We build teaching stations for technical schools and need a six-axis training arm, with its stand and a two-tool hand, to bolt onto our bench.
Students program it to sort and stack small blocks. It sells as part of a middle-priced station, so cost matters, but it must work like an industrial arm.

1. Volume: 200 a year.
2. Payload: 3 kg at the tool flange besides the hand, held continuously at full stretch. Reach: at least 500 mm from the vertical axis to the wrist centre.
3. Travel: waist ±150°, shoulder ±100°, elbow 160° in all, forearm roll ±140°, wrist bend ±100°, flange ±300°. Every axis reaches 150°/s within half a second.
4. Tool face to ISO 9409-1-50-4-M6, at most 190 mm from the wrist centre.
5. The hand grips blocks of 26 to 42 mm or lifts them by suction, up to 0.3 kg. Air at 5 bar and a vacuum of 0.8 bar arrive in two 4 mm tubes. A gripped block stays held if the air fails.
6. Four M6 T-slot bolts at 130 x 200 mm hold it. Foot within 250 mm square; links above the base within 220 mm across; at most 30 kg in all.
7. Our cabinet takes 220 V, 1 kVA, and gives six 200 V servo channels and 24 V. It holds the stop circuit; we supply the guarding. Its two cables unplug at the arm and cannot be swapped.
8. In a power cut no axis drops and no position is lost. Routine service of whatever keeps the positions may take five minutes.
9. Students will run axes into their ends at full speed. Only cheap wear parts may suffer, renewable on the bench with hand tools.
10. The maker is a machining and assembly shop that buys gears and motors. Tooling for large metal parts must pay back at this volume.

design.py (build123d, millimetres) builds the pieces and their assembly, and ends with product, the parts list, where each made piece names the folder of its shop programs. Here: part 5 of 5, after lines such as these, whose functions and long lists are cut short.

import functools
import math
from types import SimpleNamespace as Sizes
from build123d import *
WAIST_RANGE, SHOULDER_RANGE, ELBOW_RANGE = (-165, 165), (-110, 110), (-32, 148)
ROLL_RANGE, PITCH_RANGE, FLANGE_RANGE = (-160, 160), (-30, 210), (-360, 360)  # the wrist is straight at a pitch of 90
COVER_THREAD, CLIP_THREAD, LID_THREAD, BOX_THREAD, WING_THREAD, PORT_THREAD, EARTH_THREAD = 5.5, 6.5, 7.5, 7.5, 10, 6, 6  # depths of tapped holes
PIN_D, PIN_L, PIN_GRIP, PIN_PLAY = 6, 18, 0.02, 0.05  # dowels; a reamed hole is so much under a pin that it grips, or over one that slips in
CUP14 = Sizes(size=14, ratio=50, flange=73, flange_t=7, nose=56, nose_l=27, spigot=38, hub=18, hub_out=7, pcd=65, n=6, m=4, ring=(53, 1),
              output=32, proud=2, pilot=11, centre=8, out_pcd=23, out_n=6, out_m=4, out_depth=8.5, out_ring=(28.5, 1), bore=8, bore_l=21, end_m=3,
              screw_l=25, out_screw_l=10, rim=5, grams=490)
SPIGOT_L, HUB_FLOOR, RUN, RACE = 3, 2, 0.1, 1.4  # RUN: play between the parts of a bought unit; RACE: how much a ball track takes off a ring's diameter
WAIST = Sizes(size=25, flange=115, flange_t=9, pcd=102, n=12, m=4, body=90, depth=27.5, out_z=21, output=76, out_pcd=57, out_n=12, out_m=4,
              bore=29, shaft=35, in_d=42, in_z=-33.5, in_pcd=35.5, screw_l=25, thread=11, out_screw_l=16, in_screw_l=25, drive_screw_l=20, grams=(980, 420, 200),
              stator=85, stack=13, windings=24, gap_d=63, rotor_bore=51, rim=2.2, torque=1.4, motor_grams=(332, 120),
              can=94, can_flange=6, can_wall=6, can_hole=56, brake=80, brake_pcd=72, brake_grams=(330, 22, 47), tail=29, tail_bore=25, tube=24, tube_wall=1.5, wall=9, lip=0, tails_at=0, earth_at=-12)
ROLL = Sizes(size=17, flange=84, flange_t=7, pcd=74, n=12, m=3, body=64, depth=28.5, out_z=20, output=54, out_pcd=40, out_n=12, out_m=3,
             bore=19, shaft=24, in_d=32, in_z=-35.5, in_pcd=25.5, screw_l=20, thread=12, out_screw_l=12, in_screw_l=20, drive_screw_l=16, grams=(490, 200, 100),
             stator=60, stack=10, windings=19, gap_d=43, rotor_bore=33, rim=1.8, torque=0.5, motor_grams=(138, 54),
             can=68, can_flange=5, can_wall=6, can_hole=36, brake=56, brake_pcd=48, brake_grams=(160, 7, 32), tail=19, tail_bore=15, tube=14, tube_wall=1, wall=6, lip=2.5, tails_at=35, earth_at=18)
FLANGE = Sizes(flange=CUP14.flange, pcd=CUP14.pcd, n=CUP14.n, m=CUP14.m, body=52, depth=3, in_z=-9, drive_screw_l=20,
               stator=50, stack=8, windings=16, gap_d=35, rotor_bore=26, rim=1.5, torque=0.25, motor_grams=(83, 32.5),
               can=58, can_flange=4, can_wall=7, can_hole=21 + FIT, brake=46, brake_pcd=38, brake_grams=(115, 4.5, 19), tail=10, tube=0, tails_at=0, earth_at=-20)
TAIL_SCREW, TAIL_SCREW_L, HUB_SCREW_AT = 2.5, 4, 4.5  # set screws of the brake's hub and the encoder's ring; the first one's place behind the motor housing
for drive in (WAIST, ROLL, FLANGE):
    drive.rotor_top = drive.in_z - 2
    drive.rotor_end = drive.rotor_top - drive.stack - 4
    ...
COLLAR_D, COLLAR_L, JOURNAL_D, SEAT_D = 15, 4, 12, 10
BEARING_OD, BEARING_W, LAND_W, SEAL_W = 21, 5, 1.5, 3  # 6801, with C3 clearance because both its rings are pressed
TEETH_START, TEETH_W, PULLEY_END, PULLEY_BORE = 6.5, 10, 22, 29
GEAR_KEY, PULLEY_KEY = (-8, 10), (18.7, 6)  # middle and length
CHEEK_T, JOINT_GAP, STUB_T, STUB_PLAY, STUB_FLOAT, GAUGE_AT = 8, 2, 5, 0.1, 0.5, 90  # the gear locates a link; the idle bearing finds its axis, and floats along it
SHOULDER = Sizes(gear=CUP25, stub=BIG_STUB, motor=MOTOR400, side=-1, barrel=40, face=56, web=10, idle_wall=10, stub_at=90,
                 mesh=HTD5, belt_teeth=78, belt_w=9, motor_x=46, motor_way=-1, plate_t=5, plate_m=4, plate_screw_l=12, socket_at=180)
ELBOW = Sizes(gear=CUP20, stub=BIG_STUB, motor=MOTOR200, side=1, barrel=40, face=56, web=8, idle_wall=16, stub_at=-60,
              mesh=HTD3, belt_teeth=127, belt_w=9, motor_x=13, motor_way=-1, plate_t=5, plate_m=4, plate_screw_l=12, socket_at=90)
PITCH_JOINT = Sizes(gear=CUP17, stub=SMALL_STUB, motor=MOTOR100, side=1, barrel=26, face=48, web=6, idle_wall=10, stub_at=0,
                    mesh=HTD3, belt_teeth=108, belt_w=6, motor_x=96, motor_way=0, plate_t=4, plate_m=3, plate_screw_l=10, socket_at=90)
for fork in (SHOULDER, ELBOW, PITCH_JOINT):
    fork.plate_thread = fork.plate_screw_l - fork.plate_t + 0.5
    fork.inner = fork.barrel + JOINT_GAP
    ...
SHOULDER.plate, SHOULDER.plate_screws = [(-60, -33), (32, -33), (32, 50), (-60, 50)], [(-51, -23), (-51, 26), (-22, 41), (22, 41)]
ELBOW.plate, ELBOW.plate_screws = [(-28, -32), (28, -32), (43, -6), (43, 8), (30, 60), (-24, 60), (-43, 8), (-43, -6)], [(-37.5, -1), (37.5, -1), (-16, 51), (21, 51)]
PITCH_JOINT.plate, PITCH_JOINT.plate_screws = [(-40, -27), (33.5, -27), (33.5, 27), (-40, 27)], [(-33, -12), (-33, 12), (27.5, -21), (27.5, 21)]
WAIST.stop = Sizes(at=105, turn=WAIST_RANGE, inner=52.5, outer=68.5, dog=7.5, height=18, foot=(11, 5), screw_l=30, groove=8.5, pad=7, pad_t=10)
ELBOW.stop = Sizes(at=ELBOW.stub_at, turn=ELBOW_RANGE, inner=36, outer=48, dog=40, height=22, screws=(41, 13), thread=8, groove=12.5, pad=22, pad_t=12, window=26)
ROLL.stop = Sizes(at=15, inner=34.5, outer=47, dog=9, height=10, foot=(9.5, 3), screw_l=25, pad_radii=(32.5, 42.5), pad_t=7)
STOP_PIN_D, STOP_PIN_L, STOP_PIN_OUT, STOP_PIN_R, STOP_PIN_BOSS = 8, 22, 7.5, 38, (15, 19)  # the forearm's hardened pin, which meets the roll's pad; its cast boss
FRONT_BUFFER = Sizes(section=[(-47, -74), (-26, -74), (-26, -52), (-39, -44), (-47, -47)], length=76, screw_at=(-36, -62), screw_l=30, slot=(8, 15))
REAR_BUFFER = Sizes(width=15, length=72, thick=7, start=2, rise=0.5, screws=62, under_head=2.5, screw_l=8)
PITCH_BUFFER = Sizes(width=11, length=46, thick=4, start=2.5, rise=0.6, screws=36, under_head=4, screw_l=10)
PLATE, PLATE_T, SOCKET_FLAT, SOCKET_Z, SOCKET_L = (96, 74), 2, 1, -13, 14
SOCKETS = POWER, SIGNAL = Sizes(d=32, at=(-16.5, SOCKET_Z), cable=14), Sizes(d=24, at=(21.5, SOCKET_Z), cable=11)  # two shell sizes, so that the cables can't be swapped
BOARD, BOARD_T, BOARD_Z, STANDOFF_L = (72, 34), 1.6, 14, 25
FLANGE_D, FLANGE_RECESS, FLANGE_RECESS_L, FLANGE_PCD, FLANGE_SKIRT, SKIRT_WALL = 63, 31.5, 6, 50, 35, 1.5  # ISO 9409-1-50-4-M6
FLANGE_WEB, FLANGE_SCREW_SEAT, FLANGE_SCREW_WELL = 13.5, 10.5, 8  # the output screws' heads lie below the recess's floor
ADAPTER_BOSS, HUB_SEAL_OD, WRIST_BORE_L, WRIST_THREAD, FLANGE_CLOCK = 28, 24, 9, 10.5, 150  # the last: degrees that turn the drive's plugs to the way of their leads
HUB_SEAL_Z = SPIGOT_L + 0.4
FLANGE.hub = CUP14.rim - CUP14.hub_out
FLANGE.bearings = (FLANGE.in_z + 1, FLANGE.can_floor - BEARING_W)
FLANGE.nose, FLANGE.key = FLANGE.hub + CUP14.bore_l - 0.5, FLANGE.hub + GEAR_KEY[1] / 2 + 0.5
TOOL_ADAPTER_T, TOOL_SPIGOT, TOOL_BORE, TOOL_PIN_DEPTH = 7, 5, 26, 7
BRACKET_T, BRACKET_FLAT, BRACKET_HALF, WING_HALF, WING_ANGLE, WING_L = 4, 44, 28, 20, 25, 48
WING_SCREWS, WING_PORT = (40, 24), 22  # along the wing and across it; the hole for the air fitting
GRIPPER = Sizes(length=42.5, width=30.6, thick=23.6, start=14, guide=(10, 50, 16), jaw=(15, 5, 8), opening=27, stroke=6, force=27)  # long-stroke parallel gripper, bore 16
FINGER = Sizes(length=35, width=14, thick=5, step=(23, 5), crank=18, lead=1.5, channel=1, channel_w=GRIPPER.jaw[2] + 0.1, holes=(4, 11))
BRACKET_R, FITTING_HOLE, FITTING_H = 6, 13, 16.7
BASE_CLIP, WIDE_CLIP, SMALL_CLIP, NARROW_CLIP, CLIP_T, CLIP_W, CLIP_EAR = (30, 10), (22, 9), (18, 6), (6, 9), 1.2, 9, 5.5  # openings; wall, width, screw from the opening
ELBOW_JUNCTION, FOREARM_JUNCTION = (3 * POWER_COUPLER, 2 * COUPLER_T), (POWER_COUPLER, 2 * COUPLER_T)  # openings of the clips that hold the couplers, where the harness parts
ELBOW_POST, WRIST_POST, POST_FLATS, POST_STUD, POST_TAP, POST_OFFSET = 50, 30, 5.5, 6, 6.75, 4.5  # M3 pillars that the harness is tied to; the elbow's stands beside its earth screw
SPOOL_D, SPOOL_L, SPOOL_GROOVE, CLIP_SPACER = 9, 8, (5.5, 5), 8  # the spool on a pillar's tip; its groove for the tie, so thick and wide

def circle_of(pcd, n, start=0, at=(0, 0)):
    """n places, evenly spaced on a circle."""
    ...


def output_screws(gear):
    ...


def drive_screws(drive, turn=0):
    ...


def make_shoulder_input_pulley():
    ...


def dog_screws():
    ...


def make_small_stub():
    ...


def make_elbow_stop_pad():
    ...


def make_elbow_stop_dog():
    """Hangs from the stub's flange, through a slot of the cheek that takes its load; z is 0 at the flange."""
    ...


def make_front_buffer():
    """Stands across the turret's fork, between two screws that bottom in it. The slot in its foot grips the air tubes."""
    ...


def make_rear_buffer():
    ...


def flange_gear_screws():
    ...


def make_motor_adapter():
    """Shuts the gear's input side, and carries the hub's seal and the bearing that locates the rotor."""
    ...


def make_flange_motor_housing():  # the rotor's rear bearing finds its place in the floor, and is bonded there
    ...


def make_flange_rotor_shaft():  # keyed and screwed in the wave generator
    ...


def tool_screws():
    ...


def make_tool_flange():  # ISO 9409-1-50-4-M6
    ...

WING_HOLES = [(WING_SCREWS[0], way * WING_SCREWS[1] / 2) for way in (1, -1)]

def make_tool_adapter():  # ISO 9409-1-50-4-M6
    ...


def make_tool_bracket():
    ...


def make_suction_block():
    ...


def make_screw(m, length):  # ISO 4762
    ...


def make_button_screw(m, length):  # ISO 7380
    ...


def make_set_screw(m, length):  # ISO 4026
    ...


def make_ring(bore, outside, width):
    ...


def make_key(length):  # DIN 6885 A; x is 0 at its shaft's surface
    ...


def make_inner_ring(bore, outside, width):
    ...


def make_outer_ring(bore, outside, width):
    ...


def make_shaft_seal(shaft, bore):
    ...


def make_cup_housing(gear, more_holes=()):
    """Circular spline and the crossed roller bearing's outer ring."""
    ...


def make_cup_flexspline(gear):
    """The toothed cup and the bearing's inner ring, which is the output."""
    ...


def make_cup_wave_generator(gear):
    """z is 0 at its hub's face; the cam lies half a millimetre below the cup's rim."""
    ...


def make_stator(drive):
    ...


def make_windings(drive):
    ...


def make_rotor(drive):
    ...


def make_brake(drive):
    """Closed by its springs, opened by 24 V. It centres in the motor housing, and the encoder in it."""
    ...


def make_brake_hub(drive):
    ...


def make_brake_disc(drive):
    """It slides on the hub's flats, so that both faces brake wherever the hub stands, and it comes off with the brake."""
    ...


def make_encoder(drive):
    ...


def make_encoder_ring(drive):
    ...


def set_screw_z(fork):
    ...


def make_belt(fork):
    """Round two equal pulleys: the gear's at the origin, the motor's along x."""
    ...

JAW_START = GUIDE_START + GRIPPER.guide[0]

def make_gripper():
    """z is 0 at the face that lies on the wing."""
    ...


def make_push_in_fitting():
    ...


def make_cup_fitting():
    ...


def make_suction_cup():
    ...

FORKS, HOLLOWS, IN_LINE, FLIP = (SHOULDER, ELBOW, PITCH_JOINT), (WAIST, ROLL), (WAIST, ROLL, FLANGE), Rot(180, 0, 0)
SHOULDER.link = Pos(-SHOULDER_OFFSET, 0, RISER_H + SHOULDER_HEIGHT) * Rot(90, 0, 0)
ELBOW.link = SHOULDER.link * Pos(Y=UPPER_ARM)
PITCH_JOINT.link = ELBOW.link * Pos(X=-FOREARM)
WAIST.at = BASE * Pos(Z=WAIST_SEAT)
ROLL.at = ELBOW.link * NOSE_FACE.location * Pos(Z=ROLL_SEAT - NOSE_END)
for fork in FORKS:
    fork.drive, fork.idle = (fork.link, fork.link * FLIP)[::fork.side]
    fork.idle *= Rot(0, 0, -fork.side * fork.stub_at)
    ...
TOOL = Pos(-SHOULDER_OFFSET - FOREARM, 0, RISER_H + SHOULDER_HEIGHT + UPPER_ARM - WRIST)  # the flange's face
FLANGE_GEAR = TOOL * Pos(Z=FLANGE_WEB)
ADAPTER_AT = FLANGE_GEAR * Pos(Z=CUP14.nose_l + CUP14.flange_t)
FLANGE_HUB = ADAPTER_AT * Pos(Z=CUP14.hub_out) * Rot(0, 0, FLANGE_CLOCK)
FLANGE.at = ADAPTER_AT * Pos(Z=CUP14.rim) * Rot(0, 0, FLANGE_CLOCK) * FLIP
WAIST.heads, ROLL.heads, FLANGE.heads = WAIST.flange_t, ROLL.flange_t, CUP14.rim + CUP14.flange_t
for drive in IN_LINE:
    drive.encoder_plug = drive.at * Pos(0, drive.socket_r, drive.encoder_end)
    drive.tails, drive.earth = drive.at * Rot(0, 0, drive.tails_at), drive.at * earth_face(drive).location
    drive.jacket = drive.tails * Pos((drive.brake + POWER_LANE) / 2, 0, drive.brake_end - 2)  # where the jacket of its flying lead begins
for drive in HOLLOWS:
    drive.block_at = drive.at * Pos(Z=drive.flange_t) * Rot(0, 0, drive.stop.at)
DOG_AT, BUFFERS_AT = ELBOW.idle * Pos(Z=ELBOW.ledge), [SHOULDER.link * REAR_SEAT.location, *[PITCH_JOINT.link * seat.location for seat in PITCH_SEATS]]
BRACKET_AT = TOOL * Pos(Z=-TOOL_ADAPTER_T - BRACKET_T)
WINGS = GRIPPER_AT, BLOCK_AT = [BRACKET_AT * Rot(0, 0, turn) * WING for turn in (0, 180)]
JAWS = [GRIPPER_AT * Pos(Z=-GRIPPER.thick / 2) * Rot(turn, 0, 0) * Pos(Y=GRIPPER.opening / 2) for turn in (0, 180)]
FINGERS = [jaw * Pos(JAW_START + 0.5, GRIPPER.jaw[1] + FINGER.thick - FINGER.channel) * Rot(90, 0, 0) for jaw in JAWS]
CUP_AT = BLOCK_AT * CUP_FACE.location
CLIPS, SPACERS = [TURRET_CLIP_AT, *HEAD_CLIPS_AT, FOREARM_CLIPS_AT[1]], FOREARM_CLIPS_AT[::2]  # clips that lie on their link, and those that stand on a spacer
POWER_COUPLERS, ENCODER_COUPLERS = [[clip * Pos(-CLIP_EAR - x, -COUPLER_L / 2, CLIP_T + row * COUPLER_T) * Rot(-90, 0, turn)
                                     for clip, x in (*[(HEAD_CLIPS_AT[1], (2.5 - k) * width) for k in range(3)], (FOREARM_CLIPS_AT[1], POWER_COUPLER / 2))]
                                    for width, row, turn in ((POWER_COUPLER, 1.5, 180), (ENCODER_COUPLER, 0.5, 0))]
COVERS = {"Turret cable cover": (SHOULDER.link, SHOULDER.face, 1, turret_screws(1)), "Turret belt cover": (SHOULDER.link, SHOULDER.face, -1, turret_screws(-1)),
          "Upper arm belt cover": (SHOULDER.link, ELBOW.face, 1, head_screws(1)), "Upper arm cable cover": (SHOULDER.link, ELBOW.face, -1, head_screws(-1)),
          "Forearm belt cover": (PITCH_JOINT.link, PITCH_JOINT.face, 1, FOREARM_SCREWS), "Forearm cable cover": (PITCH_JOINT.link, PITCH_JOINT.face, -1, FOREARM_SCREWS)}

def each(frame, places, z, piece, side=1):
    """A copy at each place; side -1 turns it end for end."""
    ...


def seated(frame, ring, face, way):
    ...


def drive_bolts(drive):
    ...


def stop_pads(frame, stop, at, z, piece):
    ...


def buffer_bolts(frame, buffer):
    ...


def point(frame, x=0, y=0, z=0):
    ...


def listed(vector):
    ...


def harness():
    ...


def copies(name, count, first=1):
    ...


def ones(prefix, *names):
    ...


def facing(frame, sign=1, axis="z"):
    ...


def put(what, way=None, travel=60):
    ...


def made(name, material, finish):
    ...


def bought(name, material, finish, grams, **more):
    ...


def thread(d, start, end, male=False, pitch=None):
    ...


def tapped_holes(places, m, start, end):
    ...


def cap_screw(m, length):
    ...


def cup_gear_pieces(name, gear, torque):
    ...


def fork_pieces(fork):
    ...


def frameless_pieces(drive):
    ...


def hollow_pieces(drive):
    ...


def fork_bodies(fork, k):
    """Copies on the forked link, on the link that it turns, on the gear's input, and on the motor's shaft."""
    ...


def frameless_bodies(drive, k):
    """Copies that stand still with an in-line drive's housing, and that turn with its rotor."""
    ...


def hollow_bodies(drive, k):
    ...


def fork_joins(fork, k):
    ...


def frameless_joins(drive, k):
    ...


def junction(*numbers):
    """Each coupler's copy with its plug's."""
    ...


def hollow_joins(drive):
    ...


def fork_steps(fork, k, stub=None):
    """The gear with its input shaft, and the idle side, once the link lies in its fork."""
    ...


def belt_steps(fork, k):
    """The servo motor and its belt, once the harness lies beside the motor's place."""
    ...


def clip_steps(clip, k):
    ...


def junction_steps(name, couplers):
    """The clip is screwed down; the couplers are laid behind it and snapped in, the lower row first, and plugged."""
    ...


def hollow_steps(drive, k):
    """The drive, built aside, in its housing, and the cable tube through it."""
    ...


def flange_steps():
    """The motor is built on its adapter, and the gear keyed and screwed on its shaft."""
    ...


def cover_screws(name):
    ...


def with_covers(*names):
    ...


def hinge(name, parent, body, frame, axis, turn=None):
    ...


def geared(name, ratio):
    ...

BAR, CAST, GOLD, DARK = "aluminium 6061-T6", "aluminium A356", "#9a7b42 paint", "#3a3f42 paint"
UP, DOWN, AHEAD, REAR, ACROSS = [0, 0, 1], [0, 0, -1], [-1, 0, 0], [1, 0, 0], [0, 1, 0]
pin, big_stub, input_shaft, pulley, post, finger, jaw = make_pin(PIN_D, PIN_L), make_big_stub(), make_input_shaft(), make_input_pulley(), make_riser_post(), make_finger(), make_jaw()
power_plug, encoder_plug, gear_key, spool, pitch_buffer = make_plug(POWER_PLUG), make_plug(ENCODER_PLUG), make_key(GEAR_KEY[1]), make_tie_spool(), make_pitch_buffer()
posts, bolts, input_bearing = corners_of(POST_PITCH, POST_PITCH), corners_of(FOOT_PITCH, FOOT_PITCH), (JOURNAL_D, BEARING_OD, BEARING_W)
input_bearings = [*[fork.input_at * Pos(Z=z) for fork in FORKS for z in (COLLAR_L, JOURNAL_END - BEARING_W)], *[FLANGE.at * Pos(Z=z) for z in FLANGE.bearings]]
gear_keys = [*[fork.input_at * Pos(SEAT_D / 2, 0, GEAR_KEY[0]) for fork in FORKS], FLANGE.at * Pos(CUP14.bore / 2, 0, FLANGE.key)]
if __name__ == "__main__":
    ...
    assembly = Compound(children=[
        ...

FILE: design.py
        PITCH_JOINT.drive * Pos(Z=PITCH_JOINT.belt) * Rot(0, 0, PITCH_JOINT.angle) * make_belt(PITCH_JOINT),  # Pitch belt-1
        *[fork.idle * Pos(Z=fork.ledge) * big_stub for fork in (SHOULDER, ELBOW)],  # Big stub
        PITCH_JOINT.idle * Pos(Z=PITCH_JOINT.ledge) * make_small_stub(),  # Small stub-1
        *[screw for fork in FORKS for screw in each(fork.idle, circle_of(fork.stub.pcd, 4, 45), fork.ledge + STUB_T, make_screw(4, 12))],  # Stub screw
        SHOULDER.link * make_front_buffer(),  # Front buffer-1
        *[screw for side in (1, -1) for screw in each(SHOULDER.link, [FRONT_BUFFER.screw_at], side * SHOULDER.face, make_button_screw(5, FRONT_BUFFER.screw_l), side)],  # Front buffer screw
        BUFFERS_AT[0] * make_rear_buffer(),  # Rear buffer-1
        *buffer_bolts(BUFFERS_AT[0], REAR_BUFFER),  # Rear buffer screw
        *[seat * pitch_buffer for seat in BUFFERS_AT[1:]],  # Pitch buffer
        *[screw for seat in BUFFERS_AT[1:] for screw in buffer_bolts(seat, PITCH_BUFFER)],  # Pitch buffer screw
        DOG_AT * make_elbow_stop_dog(),  # Elbow stop dog-1
        *each(DOG_AT, dog_screws(), STUB_T, make_screw(4, 12)),  # Dog screw
        *stop_pads(ELBOW.link, ELBOW.stop, ELBOW.stop.at, ELBOW.stop.groove - ELBOW.barrel - ELBOW.stop.pad_t, make_elbow_stop_pad()),  # Elbow stop pad
        *[fork.input_at * input_shaft for fork in FORKS],  # Input shaft
        SHOULDER.input_at * make_shoulder_input_pulley(),  # Shoulder input pulley-1
        *[fork.input_at * pulley for fork in (ELBOW, PITCH_JOINT)],  # Input pulley
        *[place * gear_key for place in gear_keys],  # Gear key
        *[fork.input_at * Pos(SEAT_D / 2, 0, PULLEY_KEY[0]) * make_key(PULLEY_KEY[1]) for fork in FORKS],  # Pulley key
        *[fork.input_at * Pos(Z=0.5) * make_shaft_seal(COLLAR_D, BEARING_OD) for fork in FORKS],  # Shaft seal
        *[place * make_inner_ring(*input_bearing) for place in input_bearings],  # Input bearing inner ring
        *[place * make_outer_ring(*input_bearing) for place in input_bearings],  # Input bearing outer ring
        *[fork.input_at * Pos(Z=PULLEY_END) * make_ring(4.3, 15, 1) for fork in FORKS],  # Pulley washer
        *[fork.input_at * Pos(Z=PULLEY_END + 1) * make_button_screw(4, 8) for fork in FORKS],  # Pulley screw
        *[fork.input_at * Pos(Z=-fork.gear.bore_l - HUB_FLOOR) * FLIP * make_screw(4, 8) for fork in FORKS],  # Hub screw
        *[fork.pulley_at * Pos(0, fork.motor.shaft / 2 + 6, set_screw_z(fork)) * Rot(-90, 0, 0) * make_set_screw(4, 6) for fork in FORKS],  # Set screw
        *[place * power_plug for place in (*[fork.plugs[0] for fork in FORKS], *POWER_COUPLERS)],  # Power plug
        *[place * encoder_plug for place in (*[fork.plugs[1] for fork in FORKS], *[drive.encoder_plug for drive in IN_LINE], *ENCODER_COUPLERS)],  # Encoder plug
        FLANGE_GEAR * make_cup_housing(CUP14, drive_screws(FLANGE, FLANGE_CLOCK)),  # Flange gear housing-1
        FLANGE_GEAR * make_cup_flexspline(CUP14),  # Flange flexspline-1
        FLANGE_HUB * make_cup_wave_generator(CUP14),  # Flange wave generator-1
        seated(FLANGE_GEAR, CUP14.out_ring, 0, 1),  # Flange output O-ring-1
        seated(ADAPTER_AT, CUP14.ring, 0, -1),  # Flange input O-ring-1
        ADAPTER_AT * make_motor_adapter(),  # Motor adapter-1
        ADAPTER_AT * Pos(Z=HUB_SEAL_Z) * make_shaft_seal(CUP14.hub, HUB_SEAL_OD),  # Hub seal-1
        FLANGE.at * make_flange_motor_housing(),  # Flange motor housing-1
        FLANGE.at * make_flange_rotor_shaft(),  # Flange rotor shaft-1
        FLANGE.at * make_stator(FLANGE),  # Flange stator-1
        FLANGE.at * make_windings(FLANGE),  # Flange windings-1
        FLANGE.at * make_rotor(FLANGE),  # Flange rotor-1
        FLANGE.at * make_brake(FLANGE),  # Flange brake-1
        FLANGE.at * make_brake_hub(FLANGE),  # Flange brake hub-1
        FLANGE.at * make_brake_disc(FLANGE),  # Flange brake disc-1
        FLANGE.at * make_encoder(FLANGE),  # Flange encoder-1
        FLANGE.at * make_encoder_ring(FLANGE),  # Flange encoder ring-1
        *drive_bolts(FLANGE),  # Flange drive screw
        FLANGE_HUB * Pos(Z=-CUP14.bore_l - HUB_FLOOR) * FLIP * make_screw(3, 8),  # Flange hub screw-1
        *each(FLANGE_GEAR, flange_gear_screws(), CUP14.nose_l, make_screw(CUP14.m, CUP14.screw_l), -1),  # Flange gear screw
        TOOL * make_tool_flange(),  # Tool flange-1
        *each(TOOL, output_screws(CUP14), FLANGE_SCREW_SEAT, make_screw(CUP14.out_m, CUP14.out_screw_l), -1),  # Flange output screw
        TOOL * Pos(FLANGE_PCD / 2, 0, TOOL_PIN_DEPTH - PIN_L) * pin,  # Tool dowel-1
        TOOL * make_tool_adapter(),  # Tool adapter-1
        BRACKET_AT * make_tool_bracket(),  # Tool bracket-1
        *each(BRACKET_AT, tool_screws(), 0, make_screw(6, 20), -1),  # Tool screw
        *[screw for wing in WINGS for screw in each(wing, WING_HOLES, BRACKET_T, make_screw(4, 12))],  # Wing screw
        *[wing * Pos(WING_PORT, 0) * make_push_in_fitting() for wing in WINGS],  # Air fitting
        GRIPPER_AT * make_gripper(),  # Gripper-1
        *[place * jaw for place in JAWS],  # Gripper jaw
        *[place * finger for place in FINGERS],  # Finger
        *[screw for place in FINGERS for screw in each(place, [(x, 0) for x in FINGER.holes], 0, make_screw(3, 8), -1)],  # Finger screw
        BLOCK_AT * make_suction_block(),  # Suction block-1
        CUP_AT * make_cup_fitting(),  # Cup fitting-1
        CUP_AT * make_suction_cup(),  # Suction cup-1
    ])

    shoulder, elbow, pitch = stages = [fork_bodies(fork, k) for k, fork in enumerate(FORKS, 1)]
    waist, roll = [hollow_bodies(drive, k) for k, drive in enumerate(HOLLOWS, 1)]
    flange = frameless_bodies(FLANGE, 3)
    gripper, cup = f"long-stroke parallel gripper with air cylinder, bore 16, {2 * GRIPPER.stroke} mm stroke, spring closed with {GRIPPER.force} N, opened by 5 bar", "vacuum cup 20 mm, flat, NBR, M5 fitting"
    connectors = {"Power": (POWER.d, "39 poles, 250 V, 37 of 7.5 A and 2 of 13 A"), "Signal": (SIGNAL.d, "26 poles, shielded")}
    at_elbow, in_forearm = junction(1, 2, 3), junction(4)
    finger_holes = [JAW_START + 0.5 + x for x in FINGER.holes]
    product = {
        "name": "Six-axis training arm",
        "yearly": 200,
        "pieces": {
            **made("Base", CAST, DARK), **made("Turret", CAST, GOLD), **made("Upper arm", CAST, DARK), **made("Elbow housing", CAST, DARK), **made("Forearm", CAST, GOLD), **made("Wrist housing", CAST, DARK),
            **{name: piece for cover in COVERS for name, piece in made(cover, "ABS V0", GOLD).items()},
            **made("Riser foot", BAR, "aluminium"), **made("Riser top", BAR, "aluminium"), **made("Riser post", "aluminium 6063-T6", "aluminium"),
            **made("Base lid", "steel DC01", "zinc steel"), **made("Connector plate", "galvanised steel DX51D", DARK), **made("Battery board", "FR4", "green"),
            **made("Big stub", BAR, "aluminium"), **made("Small stub", BAR, "aluminium"), **made("Input shaft", "steel C45", "steel"), **made("Input pulley", "aluminium 7075-T6", "aluminium"),
            **made("Shoulder input pulley", "aluminium 7075-T6", "aluminium"), **made("Tie spool", "acetal (POM)", "white plastic"), **made("Roll lead guard", "acetal (POM)", "white plastic"),
            **{name: piece for stop in ("Waist stop block", "Elbow stop dog", "Roll stop block") for name, piece in made(stop, "steel C45", "zinc steel").items()},
            **{name: piece for stop in ("Waist stop pad", "Elbow stop pad", "Roll stop pad", "Front buffer", "Rear buffer", "Pitch buffer") for name, piece in made(stop, "TPU", "black plastic").items()},
            **made("Flange motor housing", BAR, DARK), **made("Flange rotor shaft", "steel C45", "steel"),
            **made("Motor adapter", BAR, DARK), **made("Tool flange", "aluminium 7075-T6", "dark grey anodised aluminium"), **made("Tool adapter", BAR, "aluminium"), **made("Tool bracket", "aluminium 5052-H32", "aluminium"),
            **made("Finger", BAR, "aluminium"), **made("Suction block", BAR, "aluminium"),
            **hollow_pieces(WAIST), **fork_pieces(SHOULDER), **fork_pieces(ELBOW), **hollow_pieces(ROLL), **fork_pieces(PITCH_JOINT), **cup_gear_pieces("Flange", CUP14, FLANGE.rated), **frameless_pieces(FLANGE),
            "Foot screw": {"bought": "ISO10642 M6x25"}, "Post screw": cap_screw(6, 20), "Base bolt": cap_screw(10, 25), "Base washer": {"bought": "ISO7089 M10"},
            **{name: {"bought": f"ISO2338 {PIN_D}x{PIN_L}"} for name in ("Base dowel", "Tool dowel")},
            "Roll stop pin": bought(f"hardened dowel pin {STOP_PIN_D} m6 x {STOP_PIN_L}, steel, ISO 8734", "hardened steel, 60 HRC", "ground steel", STOP_PIN_D**2 * STOP_PIN_L / 162),
            "Waist block screw": cap_screw(WAIST.m, WAIST.stop.screw_l), "Roll block screw": {"bought": f"ISO10642 M{ROLL.m}x{ROLL.stop.screw_l}"}, "Dog screw": cap_screw(4, 12),
            "Front buffer screw": {"bought": f"ISO7380 M5x{FRONT_BUFFER.screw_l}"}, "Spacer screw": cap_screw(3, 16), "Tail set screw": {"bought": f"ISO4026 M{TAIL_SCREW}x{TAIL_SCREW_L}"},
            **{name: {"bought": f"ISO7380 M3x{length}"} for name, length in (("Rear buffer screw", REAR_BUFFER.screw_l), ("Pitch buffer screw", PITCH_BUFFER.screw_l), ("Spool screw", 12), ("Motor earth screw", 6))},
            **{name: {"bought": "ISO7380 M3x8"} for name in ("Lid screw", "Standoff screw", "Board screw", "Base clip screw")},
            **{name: {"bought": "ISO7380 M4x8"} for name in ("Connector plate screw", "Earth screw", "Pulley screw")},
            **{name: cap_screw(3, 8) for name in ("Cover screw", "Clip screw", "Flange hub screw", "Finger screw")},
            "Base earth screw": {"bought": "ISO7380 M4x12"}, "Base clip nut": {"bought": "ISO4032 M3"},
            "Brake screw": cap_screw(3, 25), "Stub screw": cap_screw(4, 12), "Hub screw": cap_screw(4, 8), "Tool screw": cap_screw(6, 20), "Wing screw": cap_screw(4, 12),
            "Set screw": {"bought": "ISO4026 M4x6"}, "Earth nut": {"bought": "ISO4032 M4"},
            **{f"Input bearing {ring} ring": bought(f"shielded ball bearing 6801-2Z C3, {JOURNAL_D} x {BEARING_OD} x {BEARING_W}", "bearing steel", "ground steel", grams)
               for ring, grams in (("inner", 2.4), ("outer", 3.6))},
            "Gear key": bought(f"parallel key DIN 6885 A 3 x 3 x {GEAR_KEY[1]}", "steel", "steel", 0.7), "Pulley key": bought(f"parallel key DIN 6885 A 3 x 3 x {PULLEY_KEY[1]}", "steel", "steel", 0.4),
            "Pulley washer": bought("wide washer 4.3 x 15 x 1", "steel", "zinc steel", 1.3), "Shaft seal": bought("rotary shaft seal 15 x 21 x 3, NBR", "rubber NBR", "black rubber", 1),
            "Hub seal": bought("rotary shaft seal 18 x 24 x 3, NBR", "rubber NBR", "black rubber", 1.2),
            "Power plug": bought("keyed motor plug, 6 poles, 250 V 10 A", "PBT-GF30", "#d9722b plastic", 3), "Encoder plug": bought("keyed encoder plug, 7 poles, shielded", "PBT-GF30", "#8b9096 plastic", 3),
            "Power coupler": bought("keyed cable socket for the motor plug, 6 poles, 250 V 10 A", "PBT-GF30", "#d9722b plastic", 3),
            "Encoder coupler": bought("keyed cable socket for the encoder plug, 7 poles, shielded", "PBT-GF30", "#8b9096 plastic", 3),
            "Motor earth lug": bought("ring terminal M3, 0.5 mm2", "copper", "tin", 0.5), "Motor earth washer": bought("serrated lock washer DIN 6798 A 3.2", "spring steel", "zinc steel", 0.1),
            "Clip spacer": bought(f"aluminium round spacer M3 x {CLIP_SPACER}, plain, outside 6", "aluminium", "aluminium", 0.4),
            **{f"{name} socket": bought(f"circular panel socket M{d}, {kind}", "zinc", "nickel", d**2 / 16, threads=[thread(d, (0, 0, 0), (0, 0, -SOCKET_L), True, 1), thread(d, (0, 0, 2), (0, 0, SOCKET_L), True, 1)])
               for name, (d, kind) in connectors.items()},
            **{f"{name} cable plug": bought(f"circular cable plug M{d}, {kind}, with cord grip", "zinc", "black plastic", d**2 / 11.5, threads=[thread(d, (0, 0, 4), (0, 0, SOCKET_L), pitch=1)])
               for name, (d, kind) in connectors.items()},
            **{name: bought(f"connector lock nut M{d} x 1", "brass", "nickel", d / 6, threads=[thread(d, (0, 0, 0), (0, 0, 3), pitch=1)]) for name, d in (("Power socket nut", POWER.d), ("Socket nut", SIGNAL.d))},
            "Earth lug": bought("ring terminal M4, 1.5 mm2", "copper", "tin", 1), "Elbow earth lug": bought("ring terminal M4, 1.5 mm2, bent 90 degrees", "copper", "tin", 1),
            "Earth washer": bought("serrated lock washer DIN 6798 A 4.3", "spring steel", "zinc steel", 0.1), "Elbow earth screw": {"bought": "ISO7380 M4x6"},
            "Standoff": bought("hexagonal brass spacer M3 x 25, tapped through", "brass", "brass", 4.8, threads=[thread(3, (0, 0, 0), (0, 0, STANDOFF_L))]),
            "Air grommet": bought("rubber grommet 13 mm, for two 4 mm tubes", "rubber EPDM", "black rubber", 1), "Roof grommet": bought("rubber membrane grommet 66 mm", "rubber EPDM", "black rubber", 18),
            "Fork grommet": bought("rubber blind grommet 48 mm", "rubber EPDM", "black rubber", 10),
            **{f"{kind} clip": bought("flat cable clip {} x {}, nylon".format(*opening), "PA6", "white plastic", opening[0] / 20)
               for kind, opening in (("Base", BASE_CLIP), ("Turret", BASE_CLIP), ("Wide", WIDE_CLIP), ("Small", SMALL_CLIP), ("Narrow", NARROW_CLIP), ("Elbow junction", ELBOW_JUNCTION), ("Forearm junction", FOREARM_JUNCTION))},
            **{f"{name} post": bought(f"male-female hexagon standoff M3 x {length} + {POST_STUD}, {POST_FLATS} across flats, brass", "brass", "brass", length / 4.6,
                                      threads=[thread(3, (0, 0, 0), (0, 0, -POST_STUD), True), thread(3, (0, 0, length), (0, 0, length - POST_STUD))]) for name, length in (("Elbow", ELBOW_POST), ("Wrist", WRIST_POST))},
            **{name: bought("cable tie 2.5 x 100, nylon, 80 N", "PA6", "black plastic", 0.3, flexible=True) for name in ("Elbow tie", "Wrist tie")},
            **{name: bought("cable tie 4.8 x 370, nylon, 220 N", "PA6", "black plastic", 2.2, flexible=True) for name in ("Shank tie", "Nose tie", "Wrist air tie")},
            "Air fitting": bought("push-in pneumatic fitting M5, 4 mm tube, straight, 10 bar", "brass", "nickel", 7.6, threads=[thread(5, (0, 0, 0), (0, 0, -4), True)]),
            "Gripper": bought(gripper, "aluminium", "aluminium", 100, threads=tapped_holes(WING_HOLES, 4, 0, -WING_THREAD) + tapped_holes([(WING_PORT, 0)], 5, 0, -PORT_THREAD)),
            "Gripper jaw": bought(gripper, "stainless steel", "bright steel", 8, threads=[thread(3, (x, GRIPPER.jaw[1], 0), (x, 0, 0)) for x in finger_holes]),
            "Cup fitting": bought(cup, "brass", "nickel", 2.5, threads=[thread(5, (0, 0, 0), (0, 0, -4.5), True)]), "Suction cup": bought(cup, "rubber NBR", "black rubber", 1),
        },
        "bodies": {
            "base": ["Base-1", *waist.fixed],
            "turret": ["Turret-1", "Roof grommet-1", "Turret clip-1", "Clip screw-1", *copies("Waist stop pad", 2), "Front buffer-1", *copies("Front buffer screw", 2), "Rear buffer-1", *copies("Rear buffer screw", 2),
                       *waist.turning, *shoulder.fixed, *with_covers("Turret cable cover", "Turret belt cover")],
            "upper arm": ["Upper arm-1", "Shank tie-1", *copies("Wide clip", 2), "Elbow junction clip-1", *copies("Clip screw", 3, 2), *[copy for pair in at_elbow for copy in pair], "Elbow stop dog-1", *copies("Dog screw", 2),
                          *shoulder.turning, *elbow.fixed, *with_covers("Upper arm belt cover", "Upper arm cable cover")],
            "elbow": ["Elbow housing-1", "Nose tie-1", "Earth washer-2", "Elbow earth lug-1", "Elbow earth screw-1", "Elbow post-1", "Tie spool-1", "Spool screw-1", "Elbow tie-1", *copies("Elbow stop pad", 2), "Roll stop pad-1",
                      *elbow.turning, *roll.fixed],
            "forearm": ["Forearm-1", "Fork grommet-1", *copies("Clip spacer", 2), *copies("Spacer screw", 2), "Small clip-1", "Narrow clip-1", "Forearm junction clip-1", "Clip screw-5", *[copy for pair in in_forearm for copy in pair],
                        "Roll stop pin-1", "Roll lead guard-1", *copies("Pitch buffer", 2), *copies("Pitch buffer screw", 4), *roll.turning, *pitch.fixed, *with_covers("Forearm belt cover", "Forearm cable cover")],
            "wrist": ["Wrist housing-1", "Wrist post-1", "Tie spool-2", "Spool screw-2", "Wrist tie-1", "Wrist air tie-1", "Motor adapter-1", "Hub seal-1", "Flange input O-ring-1", *copies("Input bearing outer ring", 2, 7), *copies("Flange gear screw", CUP14.n),
                      *pitch.turning, *flange.fixed],
            "flange": [*ones("Tool", "flange", "dowel", "adapter", "bracket"), *ones("Flange", "flexspline", "output O-ring"), *copies("Flange output screw", CUP14.out_n), *copies("Tool screw", 4),
                       *copies("Wing screw", 4), *copies("Air fitting", 2), "Gripper-1", "Suction block-1", "Cup fitting-1", "Suction cup-1"],
            **{f"jaw {k}": [f"Gripper jaw-{k}", f"Finger-{k}", *copies("Finger screw", 2, 2 * k - 1)] for k in (1, 2)},
            "waist input": waist.fast, "roll input": roll.fast, "flange input": [*flange.fast, "Flange hub screw-1", "Gear key-4", *copies("Input bearing inner ring", 2, 7)],
            **{f"{fork.name.lower()} {part}": body for fork, stage in zip(FORKS, stages) for part, body in (("input", stage.fast), ("motor", stage.motor))},
        },
        "joins": [
            *[join for k, fork in enumerate(FORKS, 1) for join in fork_joins(fork, k)],  # all plugs latch in their sockets
            *[join for k, drive in enumerate(IN_LINE, 1) for join in frameless_joins(drive, k)], *[join for drive in HOLLOWS for join in hollow_joins(drive)],
            *[[dowel, "Riser top-1", "press"] for dowel in copies("Base dowel", 2)], ["Tool dowel-1", "Tool adapter-1", "press"],
            ["Roll stop pin-1", "Forearm-1", "press"], ["Roll stop pad-1", "Roll stop block-1", "press"], ["Roll lead guard-1", "Roll tube collar-1", "press"],
            *[[copy, link, "press"] for name, link in (("Waist", "Turret-1"), ("Elbow", "Elbow housing-1")) for copy in copies(f"{name} stop pad", 2)],
            *[join for clip, pairs in (("Elbow", at_elbow), ("Forearm", in_forearm)) for coupler, plug in pairs for join in ([plug, coupler, "press"], [coupler, f"{clip} junction clip-1", "snap"])],
            ["Hub seal-1", "Motor adapter-1", "press"], ["Input bearing outer ring-7", "Motor adapter-1", "press"], ["Input bearing outer ring-8", "Flange motor housing-1", "glue"],
            *[[ring, "Flange rotor shaft-1", "press"] for ring in copies("Input bearing inner ring", 2, 7)],
            ["Air grommet-1", "Connector plate-1", "snap"], ["Roof grommet-1", "Turret-1", "snap"], ["Fork grommet-1", "Forearm-1", "snap"],
            ["Shank tie-1", "Upper arm-1", "tie"], ["Nose tie-1", "Elbow housing-1", "tie"], ["Wrist air tie-1", "Wrist housing-1", "tie"], ["Elbow tie-1", "Tie spool-1", "tie"], ["Wrist tie-1", "Tie spool-2", "tie"],
        ],
        "joints": [
            hinge("waist", "base", "turret", WAIST.at, UP, WAIST_RANGE), hinge("shoulder", "turret", "upper arm", SHOULDER.link, ACROSS, SHOULDER_RANGE),
            hinge("elbow", "upper arm", "elbow", ELBOW.link, ACROSS, ELBOW_RANGE), hinge("roll", "elbow", "forearm", ROLL.at, AHEAD, ROLL_RANGE),
            hinge("pitch", "forearm", "wrist", PITCH_JOINT.link, ACROSS, PITCH_RANGE), hinge("flange", "wrist", "flange", TOOL, DOWN, FLANGE_RANGE),
            *[{"name": f"jaw {k}", "type": "slide", "on": "flange", "moves": f"jaw {k}", "at": listed(point(place, JAW_START)), "axis": facing(place, -1, "y"), "range": [0, GRIPPER.stroke]} for k, place in enumerate(JAWS, 1)],
            hinge("waist input", "base", "waist input", WAIST.at, UP), hinge("roll input", "elbow", "roll input", ROLL.at, AHEAD), hinge("flange input", "wrist", "flange input", FLANGE_HUB, DOWN),
            *[hinge(f"{fork.name.lower()} {part}", fork.parent, f"{fork.name.lower()} {part}", place, ACROSS) for fork in FORKS for part, place in (("input", fork.input_at), ("motor", fork.shaft_at))],
        ],
        "couples": [
            geared("Waist", 100), geared("Roll", 100), geared("Flange", CUP14.ratio), *[geared(fork.name, fork.gear.ratio) for fork in FORKS],
            *[{"follows": f"{fork.name.lower()} motor", "drive": f"{fork.name.lower()} input", "between": [f"{fork.name} motor pulley-1", fork.pulley_copy], "belt": f"{fork.name} belt-1"} for fork in FORKS],
        ],
        # The ratings are the gears'; through them, at 70%, the motors give 98, 35, 89, 45, 22 and 8.7 N m for good, in the order below, and about three times that for a moment.
        # At full reach the shoulder holds 67 N m, and needs 39 more to reach its speed in 0.3 s; its belt pulls 108 N at the peak, and bears 160.
        # Five axes end on polyurethane, just past their ranges. Stalled at its peak torque, a drive puts about 22 MPa on the waist's pad, 19 on the elbow's and 27 on the roll's, 10 on a shoulder buffer and 5 on a pitch buffer.
        # The shoulder's buffers take its 18 J at full speed. The three pads are crushed by a crash at full speed, and renewed: the waist's and the elbow's without taking a link off.
        # Zero is the pose as drawn. It is set with a 4 mm pin through the stub and cheek into the barrel of a fork, and a 4 mm blade in the two notches of the waist, the roll and the flange.
        # Each range is its axis's own; where two axes together would bring the hand to the riser, the base or the upper arm, the controller stops them
        "drives": [
            *[{"joint": drive.name.lower(), "by": ones(drive.name, "stator", "rotor"), "rated": drive.rated, "peak": drive.peak, "speed": 180, "brake": True} for drive in HOLLOWS],
            *[{"joint": fork.name.lower(), "by": ones(fork.name, "motor", "motor shaft"), "rated": fork.rated, "peak": fork.peak, "speed": 180, "brake": True} for fork in FORKS],
            {"joint": "flange", "by": ones("Flange", "stator", "rotor"), "rated": FLANGE.rated, "peak": FLANGE.peak, "speed": 360, "brake": True},
            *[{"joint": f"jaw {k}", "by": ["Gripper-1", f"Gripper jaw-{k}"], "rated": GRIPPER.force, "peak": GRIPPER.force, "speed": 30} for k in (1, 2)],  # one spring closes both jaws together, so that they keep their grip if the air fails
        ],
        "tools": [{"on": "Tool flange-1", "at": listed(point(TOOL)), "payload_kg": 3}],
        # Rails, all from the controller's cabinet (220 V, 1 kVA), whose stop button and safety relay cut the drives and let the brakes close:
        #   motors    three phases of 200 V from six servo channels, by 18 poles of the power socket; limited to the peak torques: waist and shoulder 6 A, elbow 3.5 A, roll and pitch 2.5 A, flange 2 A
        #   brakes    24 V, 2.2 A in all, from six relay outputs, by 12 poles of the power socket. A power lead has six ETFE cores of 0.5 mm2: three phases, earth and the brake's pair
        #   encoders  5 V, 0.9 A in all, and a serial pair to each servo channel, by the signal socket; one shielded lead to each encoder, which also reports its motor's thermistor, so that the channel trips
        #   turn counters  3.6 V, 0.3 mA, from the lithium cell on the battery board, by a fuse, a diode and six outlets; a pair leaves its encoder lead's jacket behind the signal socket, and plugs into its outlet.
        #             A 0.22 F capacitor keeps them for 10 minutes, so the cell is changed with both cables unplugged
        #   earth     nine poles of the power socket, one wire to each: 1.5 mm2 to the base's stud and to the elbow housing's screw, 0.5 mm2 to the plate's stud and to each motor's case,
        #             by a ring terminal, toothed washer and screw on the three frameless motors' housings; every link is bolted bare to one of these
        #   air       5 bar to open the gripper and vacuum to the cup, from the valves under the bench
        # The harness parts at the elbow, for the last three axes, and again in the forearm, for the flange. Each frameless motor's tails and its brake's pair are crimped to a flying lead, which comes out with its drive.
        # Leads pass the waist's and the roll's tubes with bare crimp contacts, which then snap into the base's two sockets and into four plugs at the elbow.
        # The leads are torsion-rated, 360 degrees a metre, and laid untwisted at the middle of each range; a clip or a tie holds every one on each side of every joint, with 450 or more of lead between them at the waist and the roll.
        "cables": harness(),
        # Every screw of the drives, links and hand is set in medium thread locker, which also seals the gears' output and hub screws.
        "order": [
            {"group": "riser", "steps": [put("Riser foot-1"), put(copies("Riser post", 4), UP), put(copies("Foot screw", 4), DOWN), put("Riser top-1", UP), put([*copies("Post screw", 4), *copies("Base dowel", 2)], UP)]},
            put("Base-1"), put("Earth washer-3", DOWN), put("Base earth screw-1", DOWN), *[put(name, UP, 10) for name in ("Earth washer-4", "Earth lug-2", "Earth nut-2")],
            *hollow_steps(WAIST, 1),
            put("Turret-1", UP), put(copies("Waist output screw", WAIST.out_n), UP, 260), *[put(copy, UP, 12) for copy in copies("Waist stop pad", 2)], put("Roof grommet-1", UP, 160),
            put("Rear buffer-1", facing(BUFFERS_AT[0]), 120), put(copies("Rear buffer screw", 2), facing(BUFFERS_AT[0]), 120),
            put("Upper arm-1", UP, 140), *fork_steps(SHOULDER, 1), put("Front buffer-1", AHEAD), *[put(f"Front buffer screw-{k}", facing(SHOULDER.link, side)) for k, side in ((1, 1), (2, -1))],
            {"group": "elbow housing", "steps": [put("Elbow housing-1"), put(copies("Elbow stop pad", 2), facing(ELBOW.idle))]},
            {"group": "elbow stub", "steps": [put("Big stub-2"), put("Elbow stop dog-1", facing(ELBOW.drive)), put(copies("Dog screw", 2), facing(ELBOW.idle))]},
            put("@elbow housing", UP, 130), *fork_steps(ELBOW, 2, "@elbow stub"),
            *[put(name, facing(ELBOW.idle), 90) for name in ("Earth washer-2", "Elbow earth lug-1", "Elbow earth screw-1")],
            *hollow_steps(ROLL, 2), put("Roll stop pad-1", AHEAD),
            {"group": "forearm", "steps": [put("Forearm-1"), put("Roll stop pin-1", REAR),
                                           *[put(what, facing(seat), 30) for k, seat in enumerate(BUFFERS_AT[1:], 1) for what in (f"Pitch buffer-{k}", copies("Pitch buffer screw", 2, 2 * k - 1))]]},
            put("@forearm", AHEAD), put(copies("Roll output screw", ROLL.out_n), AHEAD, 260), {"put": ["Roll lead guard-1"], "path": [[-12, 0, 0], [0, 120, 0]]}, put("Fork grommet-1", AHEAD, 140),
            put("Wrist housing-1", DOWN, 110), *fork_steps(PITCH_JOINT, 3),
            # the flange drive goes into the wrist once that is in its fork, and its two leads go ahead of it, out through the stub
            *flange_steps(), put("@flange drive", DOWN, 110), put(copies("Flange gear screw", CUP14.n), DOWN),
            put("Flange output O-ring-1", DOWN), put("Tool flange-1", DOWN), put(copies("Flange output screw", CUP14.out_n), DOWN),
            # the harness is threaded now, while the base is open underneath and the three servo motors' places are empty
            *[put(part, facing(fork.idle), 90) for k, (name, fork) in enumerate((("Elbow", ELBOW), ("Wrist", PITCH_JOINT)), 1) for part in (f"{name} post-1", f"Tie spool-{k}", f"Spool screw-{k}")],
            {"put": ["Wrist tie-1", "Elbow tie-1"], "in_place": "tied"}, *clip_steps("Turret clip-1", 1), *clip_steps("Wide clip-1", 2), *junction_steps("Forearm", in_forearm),
            *[step for k, fork in enumerate(FORKS, 1) for step in belt_steps(fork, k)],
            *junction_steps("Elbow", at_elbow), *clip_steps("Wide clip-2", 4),
            *[put(part, facing(SPACERS[0])) for k, name in enumerate(("Small", "Narrow"), 1) for part in (f"Clip spacer-{k}", f"{name} clip-1", f"Spacer screw-{k}")],
            {"group": "connector plate", "steps": [put("Connector plate-1"), put(["Power socket-1", "Signal socket-1", "Air grommet-1", "Earth screw-1"], REAR), put(["Power socket nut-1", "Socket nut-1", "Earth washer-1"], AHEAD), put("Earth lug-1", AHEAD),
                                                   put(["Earth nut-1", *copies("Standoff", 4)], AHEAD), put(copies("Standoff screw", 4), REAR), put("Battery board-1", AHEAD), put(copies("Board screw", 4), AHEAD)]},
            put("@connector plate", REAR), put(copies("Connector plate screw", 4), REAR),
            {"group": "lid", "steps": [put("Base lid-1"), put("Base clip screw-1", DOWN), put("Base clip-1", UP), put("Base clip nut-1", UP)]}, put("@lid", DOWN), put(copies("Lid screw", 4), DOWN),
            put("@riser", DOWN), *[{"put": copies(name, 2, first), "path": [[0, 0, 40], [0, way * 120, 0]]} for name in ("Base washer", "Base bolt") for first, way in ((1, 1), (3, -1))],
            *[step for name, (link, _, side, _) in COVERS.items() for step in (put(f"{name}-1", facing(link, side)), put(cover_screws(name), facing(link, side)))],
            {"group": "gripper", "steps": [put(["Gripper-1", *copies("Gripper jaw", 2)]), put("Air fitting-1", facing(GRIPPER_AT)),
                                           *[put(what, facing(place, -1)) for k, place in enumerate(FINGERS, 1) for what in (f"Finger-{k}", copies("Finger screw", 2, 2 * k - 1))]]},
            {"group": "sucker", "steps": [put("Suction block-1"), put("Air fitting-2", facing(BLOCK_AT)), put(["Cup fitting-1", "Suction cup-1"], facing(CUP_AT))]},
            {"group": "hand", "steps": [put("Tool bracket-1"), put("@gripper", facing(GRIPPER_AT, -1)), put("@sucker", facing(BLOCK_AT, -1)),
                                        *[put(copies("Wing screw", 2, 2 * k - 1), facing(wing)) for k, wing in enumerate(WINGS, 1)]]},
            {"group": "adapter", "steps": [put("Tool adapter-1"), put("Tool dowel-1", UP)]}, put("@adapter", DOWN), put("@hand", DOWN, 90), put(copies("Tool screw", 4), DOWN),
            {"put": ["Shank tie-1", "Nose tie-1", "Wrist air tie-1"], "in_place": "tied"}, put(["Power cable plug-1", "Signal cable plug-1"], REAR),
        ],
        "show": [
            {"move": {"waist": 45, "shoulder": -50, "elbow": 5, "pitch": -20, "roll": 10}, "seconds": 1.4},
            {"move": {"jaw 1": GRIPPER.stroke, "jaw 2": GRIPPER.stroke}, "seconds": 0.4},
            {"move": {"waist": 0, "shoulder": -10, "elbow": 30, "roll": -70, "pitch": 60, "flange": 90}, "seconds": 1.3},
            {"move": {"waist": -70, "shoulder": -50, "elbow": 5, "roll": 0, "pitch": 110, "flange": 180}, "seconds": 1.4},
            {"move": {"jaw 1": 0, "jaw 2": 0}, "seconds": 0.3},
            {"move": {"waist": 0, "shoulder": 0, "elbow": 0, "pitch": 0, "flange": 0}, "seconds": 1.4},
        ],
        "stands": False,
        "mounted": ["Riser foot-1"],
        "spec": {"grams": 25800, "volts": 200,
                 "mates": [["Tool flange-1", f"PCD {FLANGE_PCD}"]],
                 "flows": [{"of": "air", "bar": 0.8, "in": listed(point(CUP_AT, z=8)), "out": listed(point(BLOCK_AT, WING_PORT, 0, FITTING_H - 3)), "bore": 2}]},  # a vacuum of 0.8 bar
    }
